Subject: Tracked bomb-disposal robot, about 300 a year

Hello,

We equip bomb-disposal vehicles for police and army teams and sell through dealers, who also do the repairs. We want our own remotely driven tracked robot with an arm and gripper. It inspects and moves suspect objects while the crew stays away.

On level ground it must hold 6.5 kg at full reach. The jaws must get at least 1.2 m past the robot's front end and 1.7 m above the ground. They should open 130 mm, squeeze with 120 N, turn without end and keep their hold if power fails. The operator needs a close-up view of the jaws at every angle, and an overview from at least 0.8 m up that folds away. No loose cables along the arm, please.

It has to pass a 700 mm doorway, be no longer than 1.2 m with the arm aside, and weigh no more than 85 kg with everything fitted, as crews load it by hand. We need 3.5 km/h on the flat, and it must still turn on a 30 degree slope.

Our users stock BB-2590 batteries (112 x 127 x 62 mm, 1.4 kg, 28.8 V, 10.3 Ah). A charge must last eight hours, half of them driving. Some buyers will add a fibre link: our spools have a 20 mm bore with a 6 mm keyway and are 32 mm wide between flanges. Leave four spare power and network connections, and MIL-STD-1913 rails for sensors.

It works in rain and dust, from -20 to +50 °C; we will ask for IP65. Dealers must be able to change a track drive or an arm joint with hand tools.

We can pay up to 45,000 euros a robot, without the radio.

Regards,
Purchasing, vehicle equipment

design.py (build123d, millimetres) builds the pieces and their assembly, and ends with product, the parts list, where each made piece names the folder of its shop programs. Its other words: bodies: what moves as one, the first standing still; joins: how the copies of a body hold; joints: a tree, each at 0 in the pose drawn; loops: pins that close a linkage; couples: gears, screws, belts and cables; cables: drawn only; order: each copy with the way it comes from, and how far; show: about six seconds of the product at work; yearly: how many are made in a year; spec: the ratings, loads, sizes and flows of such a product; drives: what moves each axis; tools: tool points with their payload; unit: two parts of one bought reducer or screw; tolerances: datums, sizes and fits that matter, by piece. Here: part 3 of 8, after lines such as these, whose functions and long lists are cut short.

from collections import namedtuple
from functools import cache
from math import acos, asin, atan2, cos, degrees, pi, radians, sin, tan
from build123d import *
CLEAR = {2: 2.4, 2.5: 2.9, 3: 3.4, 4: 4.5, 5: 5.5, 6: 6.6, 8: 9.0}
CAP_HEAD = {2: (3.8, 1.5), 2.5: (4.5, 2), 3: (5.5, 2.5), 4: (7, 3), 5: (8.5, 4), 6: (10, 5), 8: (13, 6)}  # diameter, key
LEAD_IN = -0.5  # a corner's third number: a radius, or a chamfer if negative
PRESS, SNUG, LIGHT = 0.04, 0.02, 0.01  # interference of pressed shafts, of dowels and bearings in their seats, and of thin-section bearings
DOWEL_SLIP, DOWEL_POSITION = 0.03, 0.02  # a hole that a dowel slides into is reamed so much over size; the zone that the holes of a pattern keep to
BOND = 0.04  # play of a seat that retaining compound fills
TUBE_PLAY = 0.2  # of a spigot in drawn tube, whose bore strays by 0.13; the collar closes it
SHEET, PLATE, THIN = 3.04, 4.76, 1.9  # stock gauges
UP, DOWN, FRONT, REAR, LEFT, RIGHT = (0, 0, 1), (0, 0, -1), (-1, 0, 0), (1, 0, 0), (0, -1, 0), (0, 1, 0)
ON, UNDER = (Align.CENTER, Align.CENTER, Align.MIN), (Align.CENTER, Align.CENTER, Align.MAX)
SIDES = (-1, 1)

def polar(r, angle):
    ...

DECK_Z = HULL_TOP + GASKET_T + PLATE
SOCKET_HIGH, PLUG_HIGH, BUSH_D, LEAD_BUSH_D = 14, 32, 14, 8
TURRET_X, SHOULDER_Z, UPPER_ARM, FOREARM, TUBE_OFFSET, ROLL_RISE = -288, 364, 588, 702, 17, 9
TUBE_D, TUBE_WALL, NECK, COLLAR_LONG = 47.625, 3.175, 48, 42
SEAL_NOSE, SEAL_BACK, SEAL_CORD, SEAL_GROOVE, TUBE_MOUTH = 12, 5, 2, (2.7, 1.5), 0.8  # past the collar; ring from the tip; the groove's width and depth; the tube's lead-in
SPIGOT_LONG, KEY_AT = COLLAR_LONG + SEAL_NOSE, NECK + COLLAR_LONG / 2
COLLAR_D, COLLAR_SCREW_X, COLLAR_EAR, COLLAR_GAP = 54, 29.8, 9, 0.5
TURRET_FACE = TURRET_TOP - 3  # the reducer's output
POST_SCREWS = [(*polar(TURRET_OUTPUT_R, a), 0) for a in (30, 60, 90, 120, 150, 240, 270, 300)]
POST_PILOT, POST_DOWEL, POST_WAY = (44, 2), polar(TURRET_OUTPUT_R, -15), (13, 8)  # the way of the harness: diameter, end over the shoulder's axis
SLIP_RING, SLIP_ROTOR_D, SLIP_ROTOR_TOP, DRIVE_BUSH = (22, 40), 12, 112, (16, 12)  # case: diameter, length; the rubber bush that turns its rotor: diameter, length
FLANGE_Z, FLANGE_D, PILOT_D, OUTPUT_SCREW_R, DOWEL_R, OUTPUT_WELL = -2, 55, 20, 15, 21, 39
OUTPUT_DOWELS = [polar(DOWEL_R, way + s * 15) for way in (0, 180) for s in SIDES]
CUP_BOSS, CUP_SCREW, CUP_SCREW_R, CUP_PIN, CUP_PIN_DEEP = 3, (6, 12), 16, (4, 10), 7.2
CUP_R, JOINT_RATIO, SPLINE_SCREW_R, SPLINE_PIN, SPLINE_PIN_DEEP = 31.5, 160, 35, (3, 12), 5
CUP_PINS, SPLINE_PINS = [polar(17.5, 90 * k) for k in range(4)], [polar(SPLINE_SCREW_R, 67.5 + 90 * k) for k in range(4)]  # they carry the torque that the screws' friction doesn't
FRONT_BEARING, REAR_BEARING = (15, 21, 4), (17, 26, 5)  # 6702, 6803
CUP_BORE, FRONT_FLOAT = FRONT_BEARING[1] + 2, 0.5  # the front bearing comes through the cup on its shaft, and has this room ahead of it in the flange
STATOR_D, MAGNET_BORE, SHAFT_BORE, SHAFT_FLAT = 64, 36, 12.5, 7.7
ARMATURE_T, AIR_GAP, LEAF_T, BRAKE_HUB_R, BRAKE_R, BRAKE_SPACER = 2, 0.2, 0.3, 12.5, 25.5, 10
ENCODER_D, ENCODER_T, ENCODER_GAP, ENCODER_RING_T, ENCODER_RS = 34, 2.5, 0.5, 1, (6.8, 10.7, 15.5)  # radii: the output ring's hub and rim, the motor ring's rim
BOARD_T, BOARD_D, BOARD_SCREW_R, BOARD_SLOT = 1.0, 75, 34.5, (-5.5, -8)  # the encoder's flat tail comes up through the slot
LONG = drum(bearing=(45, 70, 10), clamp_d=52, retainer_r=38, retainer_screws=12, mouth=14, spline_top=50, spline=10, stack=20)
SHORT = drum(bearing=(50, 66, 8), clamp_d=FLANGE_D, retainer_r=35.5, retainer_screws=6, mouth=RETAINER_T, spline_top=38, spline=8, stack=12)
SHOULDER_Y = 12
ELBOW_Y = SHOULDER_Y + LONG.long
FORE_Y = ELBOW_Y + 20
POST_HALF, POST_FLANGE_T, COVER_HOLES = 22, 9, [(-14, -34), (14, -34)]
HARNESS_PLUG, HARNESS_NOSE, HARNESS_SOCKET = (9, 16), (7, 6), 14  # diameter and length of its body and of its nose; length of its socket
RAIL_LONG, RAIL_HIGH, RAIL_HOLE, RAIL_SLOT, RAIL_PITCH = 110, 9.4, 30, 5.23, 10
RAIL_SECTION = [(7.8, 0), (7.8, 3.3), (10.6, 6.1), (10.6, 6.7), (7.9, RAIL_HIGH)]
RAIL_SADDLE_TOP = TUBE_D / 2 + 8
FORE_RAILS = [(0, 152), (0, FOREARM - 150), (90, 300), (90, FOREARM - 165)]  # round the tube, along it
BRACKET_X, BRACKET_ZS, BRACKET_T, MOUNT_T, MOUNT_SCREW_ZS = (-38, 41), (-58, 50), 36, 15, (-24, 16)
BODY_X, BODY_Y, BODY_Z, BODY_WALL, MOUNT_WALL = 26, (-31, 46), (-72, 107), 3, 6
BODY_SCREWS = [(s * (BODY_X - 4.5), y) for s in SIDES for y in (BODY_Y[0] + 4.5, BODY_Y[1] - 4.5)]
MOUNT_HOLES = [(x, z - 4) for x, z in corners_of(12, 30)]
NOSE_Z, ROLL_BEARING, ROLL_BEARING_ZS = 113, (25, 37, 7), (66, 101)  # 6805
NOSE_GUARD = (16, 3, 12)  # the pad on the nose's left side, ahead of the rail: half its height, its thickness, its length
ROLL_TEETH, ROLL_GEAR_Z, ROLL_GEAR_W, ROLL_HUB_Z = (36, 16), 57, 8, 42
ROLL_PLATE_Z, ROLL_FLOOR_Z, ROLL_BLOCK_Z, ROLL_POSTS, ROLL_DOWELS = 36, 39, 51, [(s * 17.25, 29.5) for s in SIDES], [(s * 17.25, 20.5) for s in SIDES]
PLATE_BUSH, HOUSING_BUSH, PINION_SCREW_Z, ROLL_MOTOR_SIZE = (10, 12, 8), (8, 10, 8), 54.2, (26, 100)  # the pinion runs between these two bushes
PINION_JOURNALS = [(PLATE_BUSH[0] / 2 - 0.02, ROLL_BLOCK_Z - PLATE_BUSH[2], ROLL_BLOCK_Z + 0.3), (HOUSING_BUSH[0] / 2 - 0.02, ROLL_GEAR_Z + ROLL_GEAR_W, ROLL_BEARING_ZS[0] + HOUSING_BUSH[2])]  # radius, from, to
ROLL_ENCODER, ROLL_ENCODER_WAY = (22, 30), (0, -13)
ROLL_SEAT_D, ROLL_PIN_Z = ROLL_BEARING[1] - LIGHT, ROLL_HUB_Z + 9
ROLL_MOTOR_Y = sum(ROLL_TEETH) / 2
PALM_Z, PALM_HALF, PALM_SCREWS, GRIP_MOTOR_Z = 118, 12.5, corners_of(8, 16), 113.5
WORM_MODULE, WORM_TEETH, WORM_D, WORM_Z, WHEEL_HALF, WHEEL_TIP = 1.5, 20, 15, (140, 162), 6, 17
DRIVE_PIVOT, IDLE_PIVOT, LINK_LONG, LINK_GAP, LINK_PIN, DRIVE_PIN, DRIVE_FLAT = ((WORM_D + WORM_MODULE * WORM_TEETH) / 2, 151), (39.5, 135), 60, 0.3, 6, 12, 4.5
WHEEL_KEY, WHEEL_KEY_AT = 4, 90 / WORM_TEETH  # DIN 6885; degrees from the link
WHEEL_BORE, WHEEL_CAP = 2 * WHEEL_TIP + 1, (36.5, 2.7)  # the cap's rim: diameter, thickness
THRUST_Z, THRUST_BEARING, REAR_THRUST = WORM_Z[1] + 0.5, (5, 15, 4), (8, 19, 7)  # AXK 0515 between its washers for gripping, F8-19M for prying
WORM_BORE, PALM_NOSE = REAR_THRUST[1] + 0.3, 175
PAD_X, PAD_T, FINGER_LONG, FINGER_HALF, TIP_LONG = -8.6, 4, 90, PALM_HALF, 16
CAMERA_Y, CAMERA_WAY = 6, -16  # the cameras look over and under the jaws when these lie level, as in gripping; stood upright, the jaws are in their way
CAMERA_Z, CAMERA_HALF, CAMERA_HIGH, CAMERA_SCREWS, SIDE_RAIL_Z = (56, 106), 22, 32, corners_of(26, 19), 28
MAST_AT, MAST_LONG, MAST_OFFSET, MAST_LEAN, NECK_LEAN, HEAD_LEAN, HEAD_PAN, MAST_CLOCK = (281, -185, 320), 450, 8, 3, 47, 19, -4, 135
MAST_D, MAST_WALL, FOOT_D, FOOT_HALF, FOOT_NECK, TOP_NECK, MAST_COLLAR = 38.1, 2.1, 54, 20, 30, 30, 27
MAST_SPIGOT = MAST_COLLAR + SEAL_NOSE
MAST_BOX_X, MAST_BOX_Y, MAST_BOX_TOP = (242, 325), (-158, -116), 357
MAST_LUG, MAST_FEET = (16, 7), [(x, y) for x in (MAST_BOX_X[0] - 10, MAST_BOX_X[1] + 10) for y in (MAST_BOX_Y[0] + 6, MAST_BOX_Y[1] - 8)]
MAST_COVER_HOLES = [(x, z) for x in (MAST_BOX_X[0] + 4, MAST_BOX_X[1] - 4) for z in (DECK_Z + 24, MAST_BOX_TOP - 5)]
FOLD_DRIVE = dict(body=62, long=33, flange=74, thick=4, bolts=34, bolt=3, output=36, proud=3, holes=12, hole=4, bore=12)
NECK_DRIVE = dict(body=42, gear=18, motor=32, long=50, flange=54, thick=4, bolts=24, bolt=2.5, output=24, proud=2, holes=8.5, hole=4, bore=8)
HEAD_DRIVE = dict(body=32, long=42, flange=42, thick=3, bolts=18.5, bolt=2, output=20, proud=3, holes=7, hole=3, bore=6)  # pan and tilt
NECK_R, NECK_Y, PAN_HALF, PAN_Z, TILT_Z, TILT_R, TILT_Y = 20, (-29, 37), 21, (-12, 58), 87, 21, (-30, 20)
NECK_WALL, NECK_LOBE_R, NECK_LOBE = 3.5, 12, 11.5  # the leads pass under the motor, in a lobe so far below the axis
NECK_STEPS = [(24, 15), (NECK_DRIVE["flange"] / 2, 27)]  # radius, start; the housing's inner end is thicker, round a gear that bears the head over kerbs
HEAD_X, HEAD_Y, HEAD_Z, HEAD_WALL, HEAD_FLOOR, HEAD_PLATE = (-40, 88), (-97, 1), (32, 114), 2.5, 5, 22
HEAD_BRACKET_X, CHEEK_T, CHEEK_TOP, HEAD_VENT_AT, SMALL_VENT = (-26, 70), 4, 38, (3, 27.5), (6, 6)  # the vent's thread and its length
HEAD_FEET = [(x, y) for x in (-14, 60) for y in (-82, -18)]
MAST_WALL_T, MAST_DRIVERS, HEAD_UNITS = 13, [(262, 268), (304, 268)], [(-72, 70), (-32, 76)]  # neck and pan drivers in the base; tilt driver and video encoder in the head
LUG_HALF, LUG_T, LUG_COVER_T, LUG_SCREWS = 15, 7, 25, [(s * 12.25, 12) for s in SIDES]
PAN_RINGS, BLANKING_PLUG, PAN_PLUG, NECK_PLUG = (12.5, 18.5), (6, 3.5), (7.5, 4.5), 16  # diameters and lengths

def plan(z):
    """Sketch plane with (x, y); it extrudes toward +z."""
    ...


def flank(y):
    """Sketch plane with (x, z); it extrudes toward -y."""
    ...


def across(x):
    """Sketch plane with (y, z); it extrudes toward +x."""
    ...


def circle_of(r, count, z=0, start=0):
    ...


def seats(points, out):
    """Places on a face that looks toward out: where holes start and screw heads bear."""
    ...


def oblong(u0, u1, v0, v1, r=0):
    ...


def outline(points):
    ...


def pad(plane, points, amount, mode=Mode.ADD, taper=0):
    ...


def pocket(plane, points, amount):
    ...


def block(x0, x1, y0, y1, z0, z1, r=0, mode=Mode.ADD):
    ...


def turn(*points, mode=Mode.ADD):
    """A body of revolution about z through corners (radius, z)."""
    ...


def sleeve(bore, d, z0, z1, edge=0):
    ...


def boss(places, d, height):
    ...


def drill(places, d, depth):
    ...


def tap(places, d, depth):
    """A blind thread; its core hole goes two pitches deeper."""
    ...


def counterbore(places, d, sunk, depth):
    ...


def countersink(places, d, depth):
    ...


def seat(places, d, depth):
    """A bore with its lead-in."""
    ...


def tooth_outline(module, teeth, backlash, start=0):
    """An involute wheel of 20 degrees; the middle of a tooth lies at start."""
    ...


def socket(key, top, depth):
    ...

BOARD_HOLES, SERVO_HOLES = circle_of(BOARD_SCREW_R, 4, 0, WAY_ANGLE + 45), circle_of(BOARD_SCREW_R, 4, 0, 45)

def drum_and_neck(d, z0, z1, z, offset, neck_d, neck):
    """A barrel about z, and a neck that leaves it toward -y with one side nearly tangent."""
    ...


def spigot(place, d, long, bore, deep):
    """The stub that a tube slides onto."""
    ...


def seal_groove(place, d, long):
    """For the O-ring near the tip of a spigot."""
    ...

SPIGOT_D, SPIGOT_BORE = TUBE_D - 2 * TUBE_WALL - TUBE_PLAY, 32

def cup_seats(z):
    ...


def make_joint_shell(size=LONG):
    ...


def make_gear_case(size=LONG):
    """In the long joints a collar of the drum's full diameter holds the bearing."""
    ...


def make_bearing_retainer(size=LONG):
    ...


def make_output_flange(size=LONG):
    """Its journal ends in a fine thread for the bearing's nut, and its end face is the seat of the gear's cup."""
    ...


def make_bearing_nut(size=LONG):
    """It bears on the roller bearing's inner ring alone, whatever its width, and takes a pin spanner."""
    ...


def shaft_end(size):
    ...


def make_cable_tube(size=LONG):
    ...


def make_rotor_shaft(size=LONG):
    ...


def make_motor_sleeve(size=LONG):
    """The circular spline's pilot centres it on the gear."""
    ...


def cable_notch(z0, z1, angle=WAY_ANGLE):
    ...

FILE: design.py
@cache
def make_flexspline(size=LONG):
    z, top = size.cup_z, size.spline_top
    with BuildPart() as cup:
        turn((CUP_BORE / 2, z), (21, z), (21, z + 1.2), (CUP_R, z + 1.2, 3), (CUP_R, top), (CUP_R - 1, top), (CUP_R - 1, z + 2, 2.4), (21, z + 2), (21, z + CUP_BOSS), (CUP_BORE / 2, z + CUP_BOSS))
        drill(cup_seats(z + CUP_BOSS), CLEAR[CUP_SCREW[0]], CUP_BOSS)
        drill([Pos(x, y, z + CUP_BOSS) for x, y in CUP_PINS], CUP_PIN[0], CUP_BOSS)
    return cup.part


@cache
def make_wave_generator(size=LONG):
    bore, z, top = (REAR_BEARING[0] + BOND) / 2, size.spline_z, size.spline_top - 0.3
    with BuildPart() as plug:
        turn((bore, z), (CUP_R - 1.3, z), (CUP_R - 1.3, top), (27.8, top), (27.8, top - 3), (24.4, top - 3), (24.4, top), (bore + 1.3, top), (bore + 1.3, size.rear_z), (bore, size.rear_z))
        boss(seats(circle_of(26.1, 23, top - 3), UP), 3, 2.6)  # its balls
        block(SHAFT_FLAT, bore + 0.5, -3.8, 3.8, z, top)
    return plug.part


@cache
def make_stator(size=LONG):
    with BuildPart() as stack:
        sleeve(46, STATOR_D, size.stator_z, size.sleeve_top)
        with Locations((0, 0, size.stator_z)):
            with PolarLocations(23, 18):
                Box(2.4, 1.2, size.sleeve_top - size.stator_z, align=ON, mode=Mode.SUBTRACT)
    return stack.part


@cache
def make_windings(size=LONG):
    with BuildPart() as windings:
        sleeve(48.6, STATOR_D - 4.4, size.stator_z - 3.6, size.stator_z, -1)
        sleeve(48.6, STATOR_D - 4.4, size.sleeve_top, size.sleeve_top + 3.6, -1)
    return windings.part


@cache
def make_rotor(size=LONG):
    with BuildPart() as magnets:
        sleeve(MAGNET_BORE, 44.8, size.stator_z - 0.5, size.sleeve_top + 0.5)
    return magnets.part


# The brake is drawn open; the back of its armature is z = 0. Only the hub sits on the shaft. The armature hangs on the three arms of a
# leaf spring, which carry the torque and let the magnet pull it across the air gap when the current stops.
LEAF_ARMS, LEAF_SWEEP, LEAF_R, ARMATURE_R, BRAKE_HUB_T = 3, 90, 20.5, (ENCODER_D / 2, 23.5), 3


@cache
def make_brake_hub():
    low, high = -LEAF_T - AIR_GAP, BRAKE_HUB_T
    with BuildPart() as hub:
        sleeve(REAR_BEARING[0] + BOND, 2 * BRAKE_HUB_R, low, high)
        block(SHAFT_FLAT, 9, -3.8, 3.8, low, high)
    return hub.part


@cache
def make_brake_spring():
    with BuildPart() as leaf:
        with BuildSketch(plan(-LEAF_T)):
            Circle(LEAF_R - 4)
            for k in range(LEAF_ARMS):
                start = 360 * k / LEAF_ARMS
                SlotArc(Edge.make_circle(LEAF_R, start_angle=start, end_angle=start + LEAF_SWEEP), 6)
                add(Rot(0, 0, start) * outline(oblong(BRAKE_HUB_R, LEAF_R, -2.5, 2.5)))
            Circle(BRAKE_HUB_R, mode=Mode.SUBTRACT)
        extrude(amount=LEAF_T)
    return leaf.part


@cache
def make_armature():
    with BuildPart() as disc:
        sleeve(2 * ARMATURE_R[0], 2 * ARMATURE_R[1], 0, ARMATURE_T)
    return disc.part


@cache
def make_brake():
    flange, board, bore, poles = LONG.brake_z - LONG.armature_z, LONG.board_z - LONG.armature_z, (ENCODER_D + BOND) / 2, ARMATURE_T + AIR_GAP
    with BuildPart() as brake:
        turn((bore, poles), (BRAKE_R, poles), (BRAKE_R, flange), (BOARD_D / 2, flange), (BOARD_D / 2, flange + 1.5), (bore, flange + 1.5))
        boss([Pos(x, y, flange) for x, y, _ in BOARD_HOLES], 5, board - flange)
        drill([Pos(x, y, board) for x, y, _ in BOARD_HOLES], CLEAR[2.5], 3)
        cable_notch(flange, board)
    return brake.part


# The faces of the encoder's two rings are z = 0.
@cache
def make_motor_encoder_ring():
    (_, inner, rim), back, floor = ENCODER_RS, LONG.armature_z + BRAKE_HUB_T - LONG.encoder_z, shaft_end(LONG) - LONG.encoder_z
    bore = (REAR_BEARING[0] + BOND) / 2
    with BuildPart() as ring:
        turn((bore, back), (rim, back), (rim, 0), (inner + ENCODER_GAP, 0), (inner + ENCODER_GAP, floor), (bore, floor))
    return ring.part

@cache
def make_output_encoder_ring():
    """It is bonded on flush with the cable tube's end, which sets its gap."""
    (hub, rim, _), bore, top = ENCODER_RS, 5.6, ENCODER_GAP + ENCODER_T
    with BuildPart() as ring:
        turn((bore, -ENCODER_RING_T), (rim, -ENCODER_RING_T), (rim, 0), (hub, 0), (hub, top), (bore, top))
    return ring.part


@cache
def make_encoder_stator():
    """It is bonded in flush with the brake's back."""
    with BuildPart() as coils:
        sleeve(2 * (ENCODER_RS[0] + ENCODER_GAP), ENCODER_D, ENCODER_GAP, ENCODER_GAP + ENCODER_T)
    return coils.part


def make_wrist_joint_shell():
    return make_joint_shell(SHORT)


def make_wrist_gear_case():
    return make_gear_case(SHORT)


def make_wrist_bearing_retainer():
    return make_bearing_retainer(SHORT)


def make_wrist_output_flange():
    return make_output_flange(SHORT)


def make_wrist_bearing_nut():
    return make_bearing_nut(SHORT)


def make_wrist_cable_tube():
    return make_cable_tube(SHORT)


def make_wrist_rotor_shaft():
    return make_rotor_shaft(SHORT)


def make_wrist_motor_sleeve():
    return make_motor_sleeve(SHORT)


# ======================================================== Links of the arm
OUTPUT_WALL = 8
WRIST_SEAT = Location(Plane((0, 0, 0), x_dir=REAR, z_dir=RIGHT))


def output_seat(place, deep):
    """What a joint's output flange meets: pilot, four dowels, four screws and the well that they are driven in. place looks toward the flange."""
    seat([place], PILOT_D, 2.5)
    drill([place], 14, OUTPUT_WALL)
    drill([place * Pos(p) for p in OUTPUT_DOWELS], 6 + DOWEL_SLIP, 6.2)
    drill([place * Pos(p) for p in circle_of(OUTPUT_SCREW_R, 4, 0, 45)], CLEAR[5], OUTPUT_WALL)
    drill([place * Pos(0, 0, -OUTPUT_WALL)], OUTPUT_WELL + 0.4, deep - OUTPUT_WALL)


POST_FACE, POST_BACK, POST_FOOT = SHOULDER_Y + FLANGE_Z, -17, TURRET_FACE - SHOULDER_Z
POST_SEAT = Location(Plane((0, POST_FACE, 0), x_dir=REAR, z_dir=RIGHT))


def post_outline(foot):
    return [(-POST_HALF, foot), (POST_HALF, foot), (POST_HALF, POST_HALF, POST_HALF), (-POST_HALF, POST_HALF, POST_HALF)]


@cache
def make_shoulder_post():
    """The origin lies on the turret's axis and the shoulder's."""
    with BuildPart() as post:
        pad(flank(POST_FACE), post_outline(POST_FOOT), POST_FACE - POST_BACK)
        pad(flank(POST_FACE), [(-POST_HALF, -48), (POST_HALF, -48), (30, -12, 30), (30, 30, 30), (-30, 30, 30), (-30, -12, 30)], 9)
        sleeve(0, 76, POST_FOOT, POST_FOOT + POST_FLANGE_T)
        top = POST_FOOT + POST_FLANGE_T
        for s in SIDES:
            pad(flank(POST_FACE), [(s * 20, top - 1), (s * 28, top - 1), (s * 28, top), (s * POST_HALF, top, 5), (s * POST_HALF, top + 6), (s * 20, top + 6)], POST_FACE - POST_BACK)
        output_seat(POST_SEAT, POST_FACE - POST_BACK)
        under = seats([(0, 0, POST_FOOT)], DOWN)
        seat(under, POST_PILOT[0], POST_PILOT[1] + 0.5)
        drill(under, DRIVE_BUSH[0], POST_PILOT[1] + 0.5 + DRIVE_BUSH[1])
        drill(under, POST_WAY[0], POST_WAY[1] - POST_FOOT)  # the harness's plug is pushed down it from the well
        drill(seats([(*POST_DOWEL, POST_FOOT)], DOWN), 4 + SNUG, 6)
        for d, deep in ((CLEAR[4], POST_FLANGE_T), (8, 3.5)):
            drill([Pos(x, y, top + 2) for x, y, _ in POST_SCREWS], d, deep + 2)
        tap(seats([(x, POST_BACK, z) for x, z in COVER_HOLES], LEFT), 3, 6.5)
    return post.part


@cache
def make_post_cover():
    with BuildPart() as cover:
        pad(flank(POST_BACK), post_outline(POST_FOOT + POST_FLANGE_T + 0.5), SHEET)
        countersink(seats([(x, POST_BACK - SHEET, z) for x, z in COVER_HOLES], LEFT), 3, SHEET)
    return cover.part


ROOT_Y, ROOT_SPIGOT = (ELBOW_Y - FLANGE_Z - FORE_Y, 22), Pos(-TUBE_OFFSET, 0, NECK)
ROOT_SEAT = Location(Plane((0, ROOT_Y[0], 0), x_dir=REAR, z_dir=LEFT))


@cache
def make_forearm_root():
    """The origin lies on the elbow's axis, in the plane of the forearm tube."""
    x0, x1 = -TUBE_OFFSET - TUBE_D / 2, -TUBE_OFFSET + TUBE_D / 2
    with BuildPart() as root:
        for r, y in ((23.5, ROOT_Y[1]), (28, ROOT_Y[0] + OUTPUT_WALL)):
            pad(flank(y), [(x0, NECK), (x0, 18, 20), (-22, -r, 20), (r, -r, r), (r, 14, 23), (x1, NECK - 8, 6), (x1, NECK)], y - ROOT_Y[0])
        with BuildSketch(plan(NECK - 5)) as shoulder:
            add(outline(oblong(x0, x1, *ROOT_Y)))
            with Locations((-TUBE_OFFSET, 0)):
                Circle(TUBE_D / 2)
            fillet([v for v in shoulder.vertices() if x0 + 1 < v.X < x1 - 1], 8)
        extrude(amount=5)
        spigot(ROOT_SPIGOT, SPIGOT_D, SPIGOT_LONG, SPIGOT_BORE, SPIGOT_LONG + 10)
        seal_groove(ROOT_SPIGOT, SPIGOT_D, SPIGOT_LONG)
        output_seat(ROOT_SEAT, ROOT_Y[1] - ROOT_Y[0])
        drill([Pos(-10, 2, NECK)], 14, 38)
        drill(seats([(-TUBE_OFFSET, SPIGOT_D / 2, KEY_AT)], RIGHT), 5, 8)
    return root.part


@cache
def make_end_cap():
    """Closes the well of the forearm's root and of the mast's foot."""
    r = OUTPUT_WELL / 2 + 0.2 + PRESS
    with BuildPart() as cap:
        turn((r - 2, -4), (r, -4, LEAD_IN), (r, 0), (23, 0), (23, 1), (19.5, 4.5), (0, 4.5), (0, 2), (r - 2, 2))
    return cap.part


def slit_tube(d, wall, z0, z1, collar):
    """A drawn tube, slit under the collar at each end and drilled for its key screw; its mouths lead the O-rings in."""
    bore, slit = d / 2 - wall, collar - 1
    with BuildPart() as tube:
        turn((bore, z0, -TUBE_MOUTH), (d / 2, z0), (d / 2, z1), (bore, z1, -TUBE_MOUTH))
        for a, b in ((z0 - 2, z0 + slit), (z1 - slit, z1 + 2)):
            pocket(across(-d), oblong(-1.6, 1.6, a, b, 1.6), 2 * d)
        drill(seats([(0, d / 2, z) for z in (z0 + collar / 2, z1 - collar / 2)], RIGHT), CLEAR[5] if d > MAST_D else CLEAR[4], d)
    return tube.part


@cache
def make_upper_tube():
    return slit_tube(TUBE_D, TUBE_WALL, NECK, UPPER_ARM - NECK, COLLAR_LONG)


FORE_RAIL_PLACES = [Rot(0, 0, a) * Location(Plane((0, 0, z), x_dir=UP, z_dir=REAR)) for a, z in FORE_RAILS]
RAIL_HOLES = [Pos(s * RAIL_HOLE, 0, RAIL_HIGH) for s in SIDES]


@cache
def make_forearm_tube():
    with BuildPart() as tube:
        add(slit_tube(TUBE_D, TUBE_WALL, NECK, FOREARM - NECK, COLLAR_LONG))
        drill([at * Pos(s * RAIL_HOLE, 0, TUBE_D / 2) for at in FORE_RAIL_PLACES for s in SIDES], 3, 2 * TUBE_WALL)
    return tube.part


@cache
def make_collar_half():
    """Two of them, one turned round, squeeze a tube on its spigot."""
    half, tip = COLLAR_LONG / 2, COLLAR_SCREW_X + 4.2
    with BuildPart() as collar:
        with BuildSketch(plan(-half)):
            Circle(COLLAR_D / 2)
            Rectangle(2 * tip + 4, 2 * COLLAR_EAR)
            Circle(TUBE_D / 2, mode=Mode.SUBTRACT)
        extrude(amount=COLLAR_LONG)
        pad(flank(40), [(-27.5, -half), (27.5, -half), (tip, -8), (tip, 8), (27.5, half), (-27.5, half), (-tip, 8), (-tip, -8)], 40 - COLLAR_GAP, Mode.INTERSECT)
        drill(seats([(COLLAR_SCREW_X, COLLAR_EAR, 0)], RIGHT), CLEAR[4], COLLAR_EAR)
        drill(seats([(-COLLAR_SCREW_X, COLLAR_EAR, 0)], RIGHT), 4, COLLAR_EAR)
        crown = seats([(0, COLLAR_D / 2, 0)], RIGHT)
        drill(crown, CLEAR[5], 8)
        drill(crown, 10, 1)
    return collar.part


@cache
def make_rail():
    with BuildPart() as rail:
        pad(across(-RAIL_LONG / 2), [*RAIL_SECTION, *[(-y, z) for y, z in RAIL_SECTION[::-1]]], RAIL_LONG)
        with Locations((0, 0, RAIL_HIGH)):
            with GridLocations(RAIL_PITCH, 0, 11, 1):
                Box(RAIL_SLOT, 30, 3, align=UNDER, mode=Mode.SUBTRACT)
        counterbore(RAIL_HOLES, 3, 5, RAIL_HIGH)
    return rail.part


@cache
def make_rail_saddle():
    with BuildPart() as saddle:
        pad(across(-RAIL_LONG / 2), [(-15, 17), (15, 17), (15, 22), (11, RAIL_SADDLE_TOP), (-11, RAIL_SADDLE_TOP), (-15, 22)], RAIL_LONG)
        drill(seats([(RAIL_LONG / 2, 0, 0)], REAR), TUBE_D, RAIL_LONG)
        drill([Pos(s * RAIL_HOLE, 0, RAIL_SADDLE_TOP) for s in SIDES], CLEAR[3], 12)
    return saddle.part


# ======================================================== Wrist and gripper
THUMB_SEATS, MOUNT_SEATS = [seats([(x, 6 - BRACKET_T, z) for z in MOUNT_SCREW_ZS], out) for x, out in zip(BRACKET_X, (FRONT, REAR))]
WRIST_RAIL = Location(Plane((BRACKET_X[1], 4 - BRACKET_T / 2, -6), x_dir=UP, z_dir=REAR))
WRIST_SOCKET = Location(Plane((-4, -BRACKET_T, 0), x_dir=FRONT, z_dir=RIGHT))  # its mouth, in the gripper mount


def bracket_outline(inset, r):
    return oblong(BRACKET_X[0] + inset, BRACKET_X[1] - inset, BRACKET_ZS[0] + inset, BRACKET_ZS[1] - inset, r)


@cache
def make_wrist_bracket():
    """Its face on the wrist's flange is y = 0."""
    with BuildPart() as bracket:
        pad(flank(0), bracket_outline(0, 8), BRACKET_T)
        pocket(flank(-BRACKET_T), bracket_outline(5, 7), OUTPUT_WALL - BRACKET_T)
        output_seat(WRIST_SEAT, BRACKET_T)
        countersink(MOUNT_SEATS, 4, 5)
        drill(THUMB_SEATS, CLEAR[4], 5)
        drill([WRIST_RAIL * Pos(s * RAIL_HOLE, 0) for s in SIDES], 3, 5)
    return bracket.part


@cache
def make_gripper_mount():
    """Plugs the wrist bracket and carries the gripper."""
    y0 = -BRACKET_T
    with BuildPart() as mount:
        pad(flank(y0), bracket_outline(0, 8), 3)
        pad(flank(y0), oblong(ROLL_RISE - BODY_X + 3, ROLL_RISE + BODY_X - 3, -48, 40, 6), MOUNT_T)
        pad(flank(y0), bracket_outline(5.05, 7), -11)
        pocket(flank(y0 + 11), oblong(-20, 27, -44, 36, 7), 11)
        drill(THUMB_SEATS + MOUNT_SEATS, 4, 19)
        drill(seats([(ROLL_RISE + x, y0, z) for x, z in MOUNT_HOLES], RIGHT), CLEAR[4], MOUNT_T)
        drill([WRIST_SOCKET], HARNESS_PLUG[0] + BOND, MOUNT_T)
    return mount.part


def body_outline():
    return oblong(-BODY_X, BODY_X, *BODY_Y, 3)


def ported(u0, u1, v0, v1, port):
    """The hollow of an extrusion with a screw port in each corner."""
    return [p for u, v, a, b in ((u0, v0, 1, 1), (u1, v0, -1, 1), (u1, v1, -1, -1), (u0, v1, 1, -1)) for p in [(u, v + b * port, 1), (u + a * port, v + b * port, 3), (u + a * port, v, 1)][::a * b]]


CAMERA_PLACES = [Pos(0, CAMERA_Y, sum(CAMERA_Z) / 2) * Rot(0, 0, a) * Location(Plane((BODY_X, 0, 0), x_dir=RIGHT, z_dir=REAR)) for a in (0, 180)]
SIDE_RAIL = Location(Plane((0, BODY_Y[0], SIDE_RAIL_Z), x_dir=UP, z_dir=LEFT))
BODY_HOLLOW = ported(BODY_WALL - BODY_X, BODY_X - BODY_WALL, BODY_Y[0] + BODY_WALL, BODY_Y[1] - MOUNT_WALL, 5)
BODY_WAY = (WRIST_SOCKET.position.X - ROLL_RISE, BODY_Y[1], 0)  # the leads come in behind the wrist's socket, beside the roll motor


@cache
def make_gripper_body():
    with BuildPart() as body:
        pad(plan(BODY_Z[0]), body_outline(), BODY_Z[1] - BODY_Z[0])
        pocket(plan(BODY_Z[0]), BODY_HOLLOW, BODY_Z[1] - BODY_Z[0])
        for z, out in zip(BODY_Z, (DOWN, UP)):
            tap(seats([(x, y, z) for x, y in BODY_SCREWS], out), 3, 8)
        drill(seats([(x, BODY_Y[1], z) for x, z in MOUNT_HOLES], RIGHT), 4, MOUNT_WALL)
        drill(seats([BODY_WAY], RIGHT), HARNESS_NOSE[0], MOUNT_WALL)
        drill([SIDE_RAIL * Pos(s * RAIL_HOLE, 0) for s in SIDES], 3, BODY_WALL)
        drill([at * Pos(u, v) for at in CAMERA_PLACES for u, v in CAMERA_SCREWS], 3, BODY_WALL)
        drill([at * Pos(0, CAMERA_WAY) for at in CAMERA_PLACES], LEAD_BUSH_D, BODY_WALL)
    return body.part


@cache
def make_gripper_cover():
    with BuildPart() as cover:
        pad(plan(BODY_Z[0]), body_outline(), -SHEET)
        drill([Pos(x, y, BODY_Z[0]) for x, y in BODY_SCREWS], CLEAR[3], SHEET)
    return cover.part


@cache
def make_roll_housing():
    """The gripper's nose with both roll bearings."""
    with BuildPart() as housing:
        pad(plan(BODY_Z[1]), body_outline(), NOSE_Z - BODY_Z[1])
        half, proud, long = NOSE_GUARD
        pad(plan(NOSE_Z), [(-half - 2 * proud, BODY_Y[0]), (-half, BODY_Y[0] - proud), (half, BODY_Y[0] - proud), (half + 2 * proud, BODY_Y[0])], -long)
        pad(plan(ROLL_BEARING_ZS[0]), [(-21, -21, 21), (21, -21, 21), (21, 34, 5), (-21, 34, 5)], BODY_Z[1] - ROLL_BEARING_ZS[0])
        seat([Pos(0, 0, NOSE_Z)], ROLL_SEAT_D, NOSE_Z - ROLL_BEARING_ZS[1])
        seat(seats([(0, 0, ROLL_BEARING_ZS[0])], DOWN), ROLL_SEAT_D, ROLL_BEARING[2])
        drill([Pos(0, 0, NOSE_Z)], ROLL_BEARING[1] - 3.5, 60)
        counterbore([Pos(x, y, NOSE_Z) for x, y in BODY_SCREWS], 3, 2, NOSE_Z - BODY_Z[1])
        under = lambda points: seats([(x, y, ROLL_BEARING_ZS[0]) for x, y in points], DOWN)
        tap(under(ROLL_POSTS), 3, 11)
        drill(under(ROLL_DOWELS), 3, 5)
        seat(under([(0, ROLL_MOTOR_Y)]), HOUSING_BUSH[1], HOUSING_BUSH[2] + 1.5)
    return housing.part


@cache
def make_roll_plate():
    """Carries the roll motor and the pinion's rear bush. Its two posts are dowelled to the roll housing, which fixes the gears' centres."""
    top, motor = ROLL_BEARING_ZS[0], [(0, ROLL_MOTOR_Y)]
    at = lambda points, z: [Pos(x, y, z) for x, y in points]
    with BuildPart() as plate:
        pad(plan(ROLL_PLATE_Z), [(-17, -17, 16), (17, -17, 16), (21, 16.5), (21, 34, 3), (11, 39.5, 3), (-11, 39.5, 3), (-21, 34, 3), (-21, 16.5)], ROLL_BLOCK_Z - ROLL_PLATE_Z)
        for s in SIDES:
            pad(plan(ROLL_BLOCK_Z), [(s * 13.5, 16.5), (s * 21, 16.5), (s * 21, 34, 3), (s * 13.5, 38.125)][::s], top - ROLL_BLOCK_Z)
        block(-25, 25, -25, 16.5, ROLL_FLOOR_Z, top, mode=Mode.SUBTRACT)
        drill([Pos(0, 0, ROLL_BLOCK_Z)], 36.4, ROLL_BLOCK_Z - ROLL_FLOOR_Z)
        seat(at(motor, ROLL_BLOCK_Z), PLATE_BUSH[1], ROLL_BLOCK_Z - ROLL_PLATE_Z)
        drill(at([(s * 10, ROLL_MOTOR_Y) for s in SIDES], ROLL_BLOCK_Z), CLEAR[3], ROLL_BLOCK_Z - ROLL_PLATE_Z)
        drill(at(ROLL_POSTS, top), CLEAR[3], top - ROLL_PLATE_Z)
        drill(at(ROLL_DOWELS, top), 3 + DOWEL_SLIP, 6.5)
        drill([Pos(0, 0, ROLL_FLOOR_Z)], 6, ROLL_FLOOR_Z - ROLL_PLATE_Z)
        drill(at([ROLL_ENCODER_WAY], ROLL_FLOOR_Z), 2.6, ROLL_FLOOR_Z - ROLL_PLATE_Z)
        drill(seats(circle_of(9, 3, ROLL_FLOOR_Z, 270), UP), 2, ROLL_FLOOR_Z - ROLL_PLATE_Z)
    return plate.part


@cache
def make_plain_bush(bore, d, long):
    with BuildPart() as bush:
        sleeve(bore, d + SNUG, 0, long, -0.3)
    return bush.part


@cache
def make_gear_motor(d, long, holes, hole, count):
    """A planetary gear motor with an encoder; its face is z = 0."""
    with BuildPart() as motor:
        turn((0.12 * d, 1.5), (0.22 * d, 1.5), (0.22 * d, 0), (d / 2, 0, -0.4), (d / 2, -long / 2), (d / 2 - 0.5, -long / 2), (d / 2 - 0.5, -long, -1), (0, -long), (0, -8), (0.12 * d, -8))
        drill(seats(circle_of(holes, count), UP), hole, 6)
    return motor.part


@cache
def make_roll_spindle():
    r, end = ROLL_BEARING[0] / 2, ROLL_HUB_Z + 3
    with BuildPart() as spindle:
        turn((11.1, end), (r, end, -0.4), (r, ROLL_BEARING_ZS[1] + ROLL_BEARING[2]), (14, ROLL_BEARING_ZS[1] + ROLL_BEARING[2]), (14, NOSE_Z + 0.5), (21, NOSE_Z + 0.5), (21, PALM_Z, LEAD_IN), (5, PALM_Z), (5, GRIP_MOTOR_Z), (11.1, GRIP_MOTOR_Z))
        drill([Pos(x, y, PALM_Z) for x, y in PALM_SCREWS], 3, PALM_Z - NOSE_Z)
        counterbore(seats(circle_of(8.5, 3, PALM_Z), UP), 2, 2.2, PALM_Z - GRIP_MOTOR_Z)
        drill(seats([(r, 0, ROLL_PIN_Z)], REAR), 4 + SNUG, 2 * r)  # for the gear's two pins
    return spindle.part


@cache
def make_roll_gear():
    """Bonded to the spindle over the length of its hub, and pinned twice."""
    bore, top = (ROLL_BEARING[0] + BOND) / 2, ROLL_BEARING_ZS[0]
    with BuildPart() as gear:
        extrude(plan(ROLL_GEAR_Z) * tooth_outline(1, ROLL_TEETH[0], 0.08), ROLL_GEAR_W, dir=UP)
        turn((0, ROLL_HUB_Z), (16.5, ROLL_HUB_Z, LEAD_IN), (16.5, ROLL_GEAR_Z + 1), (14.2, ROLL_GEAR_Z + 1), (14.2, top), (0, top))
        turn((0, ROLL_HUB_Z), (1.7, ROLL_HUB_Z), (1.7, ROLL_HUB_Z + 2.5), (bore, ROLL_HUB_Z + 2.5), (bore, top), (0, top), mode=Mode.SUBTRACT)
        drill(seats([(17, 0, ROLL_PIN_Z)], REAR), 4, 34)
    return gear.part


@cache
def make_roll_pinion():
    """A journal on each side of its teeth takes their force, so the motor's shaft carries torque only."""
    (rear, z0, shoulder), (front, _, z1) = PINION_JOURNALS
    with BuildPart() as pinion:
        extrude(plan(ROLL_GEAR_Z) * tooth_outline(1, ROLL_TEETH[1], 0.08, 180 / ROLL_TEETH[1]), ROLL_GEAR_W, dir=UP)
        turn((0, z0), (rear, z0, LEAD_IN), (rear, shoulder), (6.5, shoulder), (6.5, ROLL_GEAR_Z + 1), (front, ROLL_GEAR_Z + 1), (front, z1, LEAD_IN), (0, z1))
        drill(seats([(0, 0, z0)], DOWN), 6, ROLL_GEAR_Z + 2 - z0)
        drill(seats([(6.5, 0, PINION_SCREW_Z)], REAR), 3, 6)
    return pinion.part


@cache
def make_palm():
    """Worm and wheels run in grease in blind bores, which the spindle and two caps close."""
    (ax, az), (bx, bz), wall = DRIVE_PIVOT, IDLE_PIVOT, WHEEL_CAP[0] / 2 + 2
    side = [(30, PALM_Z + 5), (bx + 6, bz - 6, 5), (bx + 6, bz + 4, 5), (ax + wall, bz + 9, 7), (ax + wall, az + wall - 1.5, 18), (6, PALM_NOSE, 7)]
    wheels = seats([(s * ax, PALM_HALF, az) for s in SIDES], RIGHT)
    with BuildPart() as palm:
        pad(flank(PALM_HALF), [*side, *[(-x, *rest) for x, *rest in side[::-1]]], 2 * PALM_HALF)
        block(-22, 22, -20, 20, PALM_Z, PALM_Z + 5, 6)
        under = seats([(0, 0, PALM_Z)], DOWN)
        seat(under, WORM_BORE, THRUST_Z + 0.5 - PALM_Z)
        drill(under, THRUST_BEARING[1] + 0.5, THRUST_Z + THRUST_BEARING[2] - PALM_Z)
        drill(under, 5, PALM_NOSE - 2 - PALM_Z)
        drill(wheels, WHEEL_BORE, PALM_HALF + WHEEL_HALF + LINK_GAP)
        drill(wheels, *WHEEL_CAP)
        drill(wheels, DRIVE_PIN, 2 * PALM_HALF)
        drill(seats([(s * bx, PALM_HALF, bz) for s in SIDES], RIGHT), LINK_PIN, 2 * PALM_HALF)
        drill([Pos(x, y, PALM_Z + 5) for x, y in PALM_SCREWS], CLEAR[3], 5)
    return palm.part


@cache
def make_wheel_cap():
    """Closes a wheel's bore and bears its shaft; its outer face is z = 0."""
    r, rim, deep = (WHEEL_CAP[0] + PRESS) / 2, WHEEL_CAP[1], PALM_HALF - WHEEL_HALF - LINK_GAP
    with BuildPart() as cap:
        turn((DRIVE_PIN / 2, -deep), (11, -deep, -0.3), (11, -rim), (r, -rim, -0.3), (r, 0), (DRIVE_PIN / 2, 0))
    return cap.part


WORM_ROOT, WORM_TIP, WORM_PITCH = WORM_D / 2 - 1.25 * WORM_MODULE, WORM_D / 2 + WORM_MODULE, pi * WORM_MODULE
WORM_LEAD, WORM_GROOVE_Z, WORM_PLAY = degrees(atan2(WORM_MODULE, WORM_D)), DRIVE_PIVOT[1] + WORM_PITCH / 4, 0.1
WORM_SHOULDER, WORM_SCREW_Z, WORM_HUB_R = PALM_Z + REAR_THRUST[2] + 0.1, PALM_Z + 10.5, 5.5
WORM_CHAMFER = WORM_TIP - WORM_HUB_R  # both ends, to below the root, so that the thread runs out blunt
WORM_BLANK = [(2, PALM_Z + 0.5), (3.68, PALM_Z + 0.5), (3.98, PALM_Z + 0.8), (3.98, WORM_SHOULDER), (WORM_HUB_R, WORM_SHOULDER), (WORM_HUB_R, WORM_Z[0]), (WORM_TIP, WORM_Z[0] + WORM_CHAMFER),
              (WORM_TIP, WORM_Z[1] - WORM_CHAMFER), (WORM_HUB_R, WORM_Z[1]), (WORM_HUB_R, THRUST_Z), (2.46, THRUST_Z), (2.46, 171.1), (2.1, 171.5), (0, 171.5), (0, PALM_Z + 15), (2, PALM_Z + 15)]


@cache
def make_worm():
    """One start, right-handed; its lead angle of 5.7 degrees locks the grip by friction alone."""
    slope, z0 = tan(radians(20)), WORM_GROOVE_Z - 4 * WORM_PITCH
    half = lambda r: WORM_PITCH / 4 + WORM_PLAY + (r - WORM_D / 2) * slope
    section = Plane.XZ * outline([(WORM_ROOT, z0 - half(WORM_ROOT)), (WORM_TIP + 0.2, z0 - half(WORM_TIP + 0.2)), (WORM_TIP + 0.2, z0 + half(WORM_TIP + 0.2)), (WORM_ROOT, z0 + half(WORM_ROOT))])
    groove = Solid.sweep(section, Wire([Edge.make_helix(WORM_PITCH, WORM_PITCH, WORM_D / 2, center=(0, 0, z0))]), is_frenet=True)
    with BuildPart() as worm:
        turn(*WORM_BLANK)
        for k in range(7):
            add(Pos(0, 0, k * WORM_PITCH) * groove, mode=Mode.SUBTRACT)
        drill(seats([(WORM_HUB_R, 0, WORM_SCREW_Z)], REAR), 3, WORM_HUB_R)
    return worm.part


WHEEL_GAP = [(WORM_TIP + 0.4, 0.8), (WORM_D / 2, 1.6), (WORM_ROOT - 0.2, 3.1)]  # radius from the worm's axis, half the width of the gap there


@cache
def make_worm_wheel():
    """Its throat wraps the worm, so that the teeth bear along lines. Each gap is drawn as a ring about the worm's axis, at the lead angle"""
    floor, mid, mouth = WHEEL_GAP
    with BuildPart() as gap:
        with BuildSketch():
            with BuildLine():
                for s in SIDES:
                    ThreePointArc(*[(r, s * half) for r, half in (floor, mid, mouth)])
                for r, half in (floor, mouth):
                    Line((r, -half), (r, half))
            make_face()
        revolve(axis=Axis.Y)
    with BuildPart() as wheel:
        sleeve(DRIVE_PIN, 2 * WHEEL_TIP, -WHEEL_HALF, WHEEL_HALF, -2.5)
        Torus(DRIVE_PIVOT[0], WORM_D / 2 - WORM_MODULE, mode=Mode.SUBTRACT)
        for k in range(WORM_TEETH):
            add(Rot(0, 0, 360 * (k + 0.5) / WORM_TEETH) * Pos(DRIVE_PIVOT[0], 0) * Rot(-WORM_LEAD, 0, 0) * gap.part, mode=Mode.SUBTRACT)
        block(0, DRIVE_PIN / 2 + 1.8, -WHEEL_KEY / 2, WHEEL_KEY / 2, -WHEEL_HALF, WHEEL_HALF, mode=Mode.SUBTRACT)
    return wheel.part


LINK_Y = PALM_HALF + LINK_GAP


@cache
def make_finger_shaft():
    r, end = DRIVE_PIN / 2 - 0.02, LINK_Y + SHEET - 0.1
    with BuildPart() as shaft:
        sleeve(0, 2 * r, -end, end, -0.3)
        flat = outline(oblong(DRIVE_FLAT - 0.02, r + 1, -r, r))
        for s in SIDES:  # a square for each link
            extrude([Pos(0, 0, min(s * LINK_Y, s * end)) * Rot(0, 0, 90 * k - WHEEL_KEY_AT) * flat for k in range(4)], end - LINK_Y, mode=Mode.SUBTRACT)
            tap(seats([(0, 0, s * end)], (0, 0, s)), 4, 8)
        pocket(across(DRIVE_PIN / 2 - 2.5), oblong(-WHEEL_KEY / 2, WHEEL_KEY / 2, -WHEEL_HALF, WHEEL_HALF, WHEEL_KEY / 2), 3)
    return shaft.part


@cache
def make_link_pin():
    with BuildPart() as pin:
        sleeve(3, LINK_PIN - 0.05, -LINK_Y, LINK_Y, -0.3)
    return pin.part


def link(eye, root):
    with BuildPart() as bar:
        with BuildSketch():
            Circle(eye)
            add(outline([(0, -root), (LINK_LONG, -4), (LINK_LONG, 4), (0, root)]))
            with Locations((LINK_LONG, 0)):
                Circle(5.5)
        extrude(amount=SHEET)
        drill([Pos(LINK_LONG, 0, SHEET)], 3.1, SHEET)
    return bar.part


@cache
def make_drive_link():
    with BuildPart() as bar:
        add(link(8, 6.5))
        with BuildSketch():
            Circle(DRIVE_PIN / 2)
            Rectangle(2 * DRIVE_FLAT, 2 * DRIVE_FLAT, mode=Mode.INTERSECT)
        extrude(amount=SHEET, mode=Mode.SUBTRACT)
    return bar.part


@cache
def make_idle_link():
    with BuildPart() as bar:
        add(link(5.5, 4))
        drill([Pos(0, 0, SHEET)], 3.1, SHEET)
    return bar.part


KNUCKLE = (IDLE_PIVOT[0] - DRIVE_PIVOT[0], IDLE_PIVOT[1] - DRIVE_PIVOT[1])


@cache
def make_finger():
    """The origin is the drive link's pin; the pads lie on the -x side."""
    face, (kx, kz) = PAD_X + PAD_T, KNUCKLE
    with BuildPart() as finger:
        pad(flank(FINGER_HALF), [(face - 1.5, 8), (face - 1.5, -3, 4), (kx - 2, kz - 7, 5), (kx + 7, kz - 4, 5), (kx + 4, kz + 10, 8), (6, 40, 20), (face + 6, FINGER_LONG, 2), (face, FINGER_LONG), (face, 12)], 2 * FINGER_HALF)
        drill(seats([(0, FINGER_HALF, 0), (kx, FINGER_HALF, kz)], RIGHT), LINK_PIN, 2 * FINGER_HALF)
    return finger.part


@cache
def make_finger_pad():
    face, start, end = PAD_X + PAD_T, 16, FINGER_LONG - TIP_LONG
    step = (end - start) / 6
    ribs = [p for k in range(6) for p in ((face - 2, start + k * step), (PAD_X, start + k * step + 2.5), (PAD_X, start + (k + 1) * step - 4), (face - 2, start + (k + 1) * step - 1.5))]
    with BuildPart() as strip:
        pad(flank(FINGER_HALF), [(face, start), *ribs, (face - 2, end), (face, end)], 2 * FINGER_HALF)
    return strip.part


@cache
def make_finger_tip():
    face = PAD_X + PAD_T
    with BuildPart() as tip:
        pad(flank(FINGER_HALF + 3), [(face, FINGER_LONG - TIP_LONG), (PAD_X, FINGER_LONG - TIP_LONG, 1), (PAD_X, FINGER_LONG + 3.5, 2), (face + 2, FINGER_LONG + 3.5, 1), (face + 2, FINGER_LONG), (face, FINGER_LONG)], 2 * FINGER_HALF + 6)
    return tip.part


CAMERA_LONG = (CAMERA_Z[1] - CAMERA_Z[0]) / 2
LENS = Location(Plane((0, CAMERA_LONG, 16), x_dir=REAR, z_dir=RIGHT))
LAMP_ROWS = (-6, 0, 6)
LENS_LAMPS = [LENS * Pos(15 * s, v) for s in SIDES for v in LAMP_ROWS]


@cache
def make_camera_case():
    """It stands on z = 0 and looks toward +y."""
    with BuildPart() as case:
        pad(across(-CAMERA_HALF), [(-CAMERA_LONG, 0), (CAMERA_LONG, 0), (CAMERA_LONG, CAMERA_HIGH - 3, 2), (-CAMERA_LONG, CAMERA_HIGH + 1, 3)], 2 * CAMERA_HALF)
        block(-CAMERA_HALF - 8, CAMERA_HALF + 8, -CAMERA_LONG, CAMERA_LONG, 0, 3, 3)
        block(2.5 - CAMERA_HALF, CAMERA_HALF - 2.5, 2.5 - CAMERA_LONG, CAMERA_LONG - 3, 0, CAMERA_HIGH - 5.5, 3.5, Mode.SUBTRACT)
        drill([LENS], 14, 3)
        drill([LENS], 20, 1)
        drill(LENS_LAMPS, 4, 4)
        drill([Pos(u, v, 3) for u, v in CAMERA_SCREWS], CLEAR[3], 3)
    return case.part


@cache
def make_board_camera():
    with BuildPart() as camera:
        block(-15.5, 15.5, CAMERA_LONG - 25, CAMERA_LONG - 3, 6, 26)
        boss([LENS * Pos(0, 0, -3)], 13.9, 4)
        drill([LENS * Pos(0, 0, 1)], 9, 1.5)
    return camera.part


# ======================================================== Camera mast
def drive_bolts(drive, z=0):
    return seats(circle_of(drive["bolts"], 4, z, 45), UP)


def drive_holes(drive, z=0):
    return seats(circle_of(drive["holes"], 4, z, 45), UP)


def drive_face(drive):
    return drive["thick"] + drive["proud"]


def drive_case(drive):
    """A sealed servo actuator with a hollow shaft; its flange seats on z = 0. Its motor may be slimmer than its gear."""
    body, room = drive["body"] / 2 - 0.02, drive["output"] / 2 + 0.2
    back = [(drive["motor"] / 2, -drive["long"], -0.8), (drive["motor"] / 2, -drive["gear"]), (body, -drive["gear"], -0.8)] if "motor" in drive else [(body, -drive["long"], -0.8)]
    with BuildPart() as case:
        turn((drive["bore"] / 2, -drive["long"]), *back, (body, 0), (drive["flange"] / 2, 0), (drive["flange"] / 2, drive["thick"], -0.4), (room, drive["thick"]), (room, -8.2), (drive["bore"] / 2, -8.2))
        counterbore(drive_bolts(drive, drive["thick"]), drive["bolt"], drive["thick"] - 1.5, drive["thick"])
    return case.part


def drive_output(drive):
    with BuildPart() as output:
        sleeve(drive["bore"], drive["output"], -8, drive_face(drive), -0.3)
        drill(drive_holes(drive, drive_face(drive)), drive["hole"], 9)
    return output.part


def drive_seat(place, drive, deep):
    seat([place], drive["body"], deep)
    tap([place * at for at in drive_bolts(drive)], drive["bolt"], 3 * drive["bolt"])


def driven_seat(place, drive, wall, deep):
    """What an actuator's output meets. Its screws go in from the far side, deep below place."""
    drill([place], drive["output"] + 0.05, 1)
    drill([place], drive["bore"], wall + 4)
    drill([place * at for at in drive_holes(drive)], CLEAR[drive["hole"]], wall)
    drill([place * at * Pos(0, 0, -wall) for at in drive_holes(drive)], CAP_HEAD[drive["hole"]][0] + 0.5, deep - wall)


FOLD_SEAT = Location(Plane((MAST_AT[0], MAST_BOX_Y[0], MAST_AT[2]), x_dir=REAR, z_dir=LEFT))

@cache
def make_mast_base():
    (x0, x1), (y0, y1), out, lug = MAST_BOX_X, MAST_BOX_Y, MAST_LUG[0], DECK_Z + MAST_LUG[1]
    with BuildPart() as base:
        pad(flank(y1 - THIN), [(x0 - out, DECK_Z), (x1 + out, DECK_Z), (x1 + out, lug, 2), (x1, lug, 5), (x1, MAST_BOX_TOP, 3), (x0, MAST_BOX_TOP, 3), (x0, lug, 5), (x0 - out, lug, 2)], y1 - y0 - THIN)
        pocket(flank(y1), oblong(x0 + 7, x1 - 8, DECK_Z + 17, MAST_BOX_TOP - 5, 8), y1 - y0 - MAST_WALL_T)
        drive_seat(FOLD_SEAT, FOLD_DRIVE, MAST_WALL_T)
        drill([Pos(x, y, lug) for x, y in MAST_FEET], CLEAR[4], MAST_LUG[1])
        drill(seats([((x0 + x1) / 2, (y0 + y1) / 2, DECK_Z)], DOWN), 12, 20)
        tap(seats([(x, y1 - THIN, z) for x, z in MAST_COVER_HOLES], RIGHT), 3, 7)
    return base.part


@cache
def make_mast_cover():
    with BuildPart() as cover:
        pad(flank(MAST_BOX_Y[1]), oblong(*MAST_BOX_X, DECK_Z + 0.5, MAST_BOX_TOP, 3), THIN)
        drill(seats([(x, MAST_BOX_Y[1], z) for x, z in MAST_COVER_HOLES], RIGHT), CLEAR[3], THIN)
    return cover.part


MAST_SPIGOT_D, MAST_BORE = MAST_D - 2 * MAST_WALL - TUBE_PLAY, 25
FOOT_SPIGOT = Location(Plane((MAST_OFFSET, -FOOT_NECK, 0), x_dir=REAR, z_dir=LEFT))
NECK_SPIGOT = Location(Plane((0, -TOP_NECK, 0), x_dir=REAR, z_dir=LEFT))
FOOT_FACE = -FOOT_HALF - 1


@cache
def make_mast_foot():
    """z runs outward along the fold axis; the mast leaves toward -y."""
    with BuildPart() as foot:
        drum_and_neck(FOOT_D, FOOT_FACE, FOOT_HALF, 0, MAST_OFFSET, MAST_D - 1, FOOT_NECK)
        spigot(FOOT_SPIGOT, MAST_SPIGOT_D, MAST_SPIGOT, MAST_BORE, MAST_SPIGOT + 20)
        seal_groove(FOOT_SPIGOT, MAST_SPIGOT_D, MAST_SPIGOT)
        driven_seat(Location(Plane((0, 0, FOOT_FACE), z_dir=DOWN)), FOLD_DRIVE, 6, 10)
        drill([Pos(0, 0, FOOT_HALF)], OUTPUT_WELL + 0.4, FOOT_HALF - FOOT_FACE - 6)
        drill([Pos(MAST_OFFSET, -FOOT_NECK - MAST_COLLAR / 2) * Rot(0, 180 - MAST_CLOCK, 0) * Pos(0, 0, MAST_SPIGOT_D / 2)], 4, 8)
    return foot.part


def neck_section(inset=0):
    """An egg: a circle about the neck's axis, the lobe toward -y, and their tangents."""
    large, small, lean = NECK_R - inset, NECK_LOBE_R - inset, -degrees(asin((NECK_R - NECK_LOBE_R) / NECK_LOBE))
    (x, y), (u, v) = polar(large, lean), polar(small, lean)
    with BuildSketch(mode=Mode.PRIVATE) as egg:
        with BuildLine():
            ThreePointArc((x, y), (0, large), (-x, y))
            Line((-x, y), (-u, v - NECK_LOBE))
            ThreePointArc((-u, v - NECK_LOBE), (0, -NECK_LOBE - small), (u, v - NECK_LOBE))
            Line((u, v - NECK_LOBE), (x, y))
        make_face()
    return egg.face()


def neck_barrel(end):
    """The neck housing without its spigot, hollow for motor and leads."""
    (gear_r, gear_z), (flange_r, flange_z) = NECK_STEPS
    with BuildPart(mode=Mode.PRIVATE) as barrel:
        extrude(plan(NECK_Y[0]) * neck_section(), end - NECK_Y[0], dir=UP)
        fillet(barrel.faces().sort_by(Axis.Z)[0].edges(), 1.5)
        turn((0, gear_z), (gear_r, gear_z, 2), (gear_r, flange_z, 1), (flange_r, flange_z, 1), (flange_r, end), (0, end))
        boss([NECK_SPIGOT * Pos(0, 0, -TOP_NECK)], MAST_D - 1, TOP_NECK)
        extrude(plan(end) * neck_section(NECK_WALL), end - NECK_Y[0] - 4, dir=DOWN, mode=Mode.SUBTRACT)
    return barrel.part


NECK_PLUG_SEAT = Location(Plane((0, -NECK_LOBE, NECK_Y[0]), z_dir=DOWN))


@cache
def make_neck_housing():
    """z runs inward along the neck's axis; the mast leaves toward -y."""
    with BuildPart() as housing:
        add(neck_barrel(NECK_Y[1]))
        spigot(NECK_SPIGOT, MAST_SPIGOT_D, MAST_SPIGOT, MAST_BORE, MAST_SPIGOT + TOP_NECK)
        seal_groove(NECK_SPIGOT, MAST_SPIGOT_D, MAST_SPIGOT)
        drive_seat(Pos(0, 0, NECK_Y[1]), NECK_DRIVE, NECK_DRIVE["gear"] + 0.5)
        drill([NECK_PLUG_SEAT], NECK_PLUG, 4)  # the leads are threaded through here
        drill([Pos(0, -TOP_NECK - MAST_COLLAR / 2) * Rot(0, MAST_CLOCK, 0) * Pos(0, 0, MAST_SPIGOT_D / 2)], 4, 8)
    return housing.part


@cache
def make_screw_plug():
    with BuildPart() as plug:
        turn((0, -5), (NECK_PLUG / 2, -5, -0.6), (NECK_PLUG / 2, 0), (10, 0), (10, 3, -0.8), (0, 3))
        socket(8, 3, 4)
    return plug.part


@cache
def make_pan_rings():
    """It is bonded to the back of the pan actuator, z = 0."""
    with BuildPart() as case:
        turn((0, -PAN_RINGS[1]), (PAN_RINGS[0] / 2, -PAN_RINGS[1], -0.5), (PAN_RINGS[0] / 2, 0), (3, 0), (3, 2 - PAN_RINGS[1]), (0, 2 - PAN_RINGS[1]))
    return case.part


@cache
def make_mast_tube():
    return slit_tube(MAST_D, MAST_WALL, FOOT_NECK, MAST_LONG - TOP_NECK, MAST_COLLAR)


MAST_EAR = (MAST_D / 2 + 6.5, 6)


@cache
def make_mast_collar():
    x, half = MAST_EAR
    with BuildPart() as collar:
        with BuildSketch(plan(-MAST_COLLAR / 2)):
            Circle(MAST_D / 2 + 2.5)
            add(outline(oblong(0, x + 4.5, -half, half, 2)))
            Circle(MAST_D / 2, mode=Mode.SUBTRACT)
            add(outline(oblong(0, 40, -1.25, 1.25)), mode=Mode.SUBTRACT)
        extrude(amount=MAST_COLLAR)
        drill(seats([(x, half, 0)], RIGHT), CLEAR[4], half)
        drill(seats([(x, 0, 0)], RIGHT), 4, half)
        crown = seats([(0, MAST_D / 2 + 2.5, 0)], RIGHT)
        drill(crown, CLEAR[4], 6)
        drill(crown, 8, 0.6)
    return collar.part


PAN_Y = NECK_Y[1] + drive_face(NECK_DRIVE) - 1 + PAN_HALF
PAN_FACE = Location(Plane((0, -PAN_HALF, 0), x_dir=REAR, z_dir=LEFT))
TILT_FOOT = PAN_Z[1] + drive_face(HEAD_DRIVE) - 1 - TILT_Z
TILT_FACE = Location(Plane((0, 0, TILT_FOOT), x_dir=REAR, z_dir=DOWN))
TILT_SEAT = Location(Plane((0, TILT_Y[0], 0), x_dir=REAR, z_dir=LEFT))
TILT_GROOVE = HEAD_DRIVE["body"] / 2 + 1
LUG_Y = TILT_Y[0] - drive_face(HEAD_DRIVE) + 1
LUG_FACE = Location(Plane((0, LUG_Y, 0), x_dir=REAR, z_dir=RIGHT))


@cache
def make_pan_housing():
    with BuildPart() as housing:
        pad(plan(PAN_Z[0] - 1), [(-PAN_HALF, -PAN_HALF, 2), (PAN_HALF, -PAN_HALF, 2), (PAN_HALF, PAN_HALF, 10), (-PAN_HALF, PAN_HALF, 10)], PAN_Z[1] - PAN_Z[0] + 1)
        drive_seat(Pos(0, 0, PAN_Z[1]), HEAD_DRIVE, PAN_Z[1] - PAN_Z[0] - 3)
        driven_seat(PAN_FACE, NECK_DRIVE, 5, 2 * PAN_HALF)
    return housing.part


@cache
def make_tilt_housing():
    with BuildPart() as housing:
        pad(flank(TILT_Y[1]), [(-TILT_R, TILT_FOOT, 3), (TILT_R, TILT_FOOT, 3), (TILT_R, TILT_R, TILT_R), (-TILT_R, TILT_R, TILT_R)], TILT_Y[1] - TILT_Y[0])
        drive_seat(TILT_SEAT, HEAD_DRIVE, TILT_Y[1] - TILT_Y[0] - 2)
        driven_seat(TILT_FACE, HEAD_DRIVE, 5, TILT_R - TILT_FOOT)
        drill([TILT_FACE], HEAD_DRIVE["bore"], 14)
        drill([TILT_SEAT * Pos(0, -TILT_GROOVE)], 5, TILT_Y[1] - TILT_Y[0] - 2)  # the leads pass under the actuator
    return housing.part


HEAD_WAY = (0, LUG_Y - 22)
LUG_LINE = [(-LUG_HALF, -LUG_HALF, LUG_HALF), (LUG_HALF, -LUG_HALF, LUG_HALF), (LUG_HALF, HEAD_PLATE), (-LUG_HALF, HEAD_PLATE)]
HEAD_VENT = Location(Plane((HEAD_VENT_AT[0], HEAD_Y[0] - CHEEK_T, HEAD_VENT_AT[1]), x_dir=REAR, z_dir=LEFT))
LUG_SEATS = seats([(x, LUG_Y - LUG_T - LUG_COVER_T, z) for x, z in LUG_SCREWS], LEFT)


@cache
def make_head_bracket():
    """The origin is on the tilt axis, over the pan axis. The head breathes through its pocket and the vent in its cheek."""
    (x0, x1), side = HEAD_BRACKET_X, HEAD_Y[0] - CHEEK_T
    with BuildPart() as bracket:
        block(x0, x1, side, HEAD_Y[1] - 6, HEAD_PLATE, CHEEK_TOP, 2)
        block(x0, x1, HEAD_Y[0] - 0.2, HEAD_Y[1], HEAD_Z[0], CHEEK_TOP, mode=Mode.SUBTRACT)
        pad(flank(LUG_Y), LUG_LINE, LUG_T)
        block(x0 + 20, x1 - 20, HEAD_Y[0] + 10, HEAD_Y[1] - 14, HEAD_PLATE + 4, HEAD_Z[0], 7, Mode.SUBTRACT)
        tap([HEAD_VENT], SMALL_VENT[0], SMALL_VENT[1] + 2)
        drill([HEAD_VENT], 2, CHEEK_T + 11)
        driven_seat(LUG_FACE, HEAD_DRIVE, 5, LUG_T)
        drill([at * Pos(0, 0, -LUG_COVER_T) for at in LUG_SEATS], 2.5, LUG_T)
        counterbore(seats([(x, y, HEAD_PLATE) for x, y in HEAD_FEET], DOWN), 4, 5, HEAD_Z[0] - HEAD_PLATE)
        drill([Pos(*HEAD_WAY, HEAD_Z[0])], LEAD_BUSH_D, HEAD_Z[0] - HEAD_PLATE)
    return bracket.part
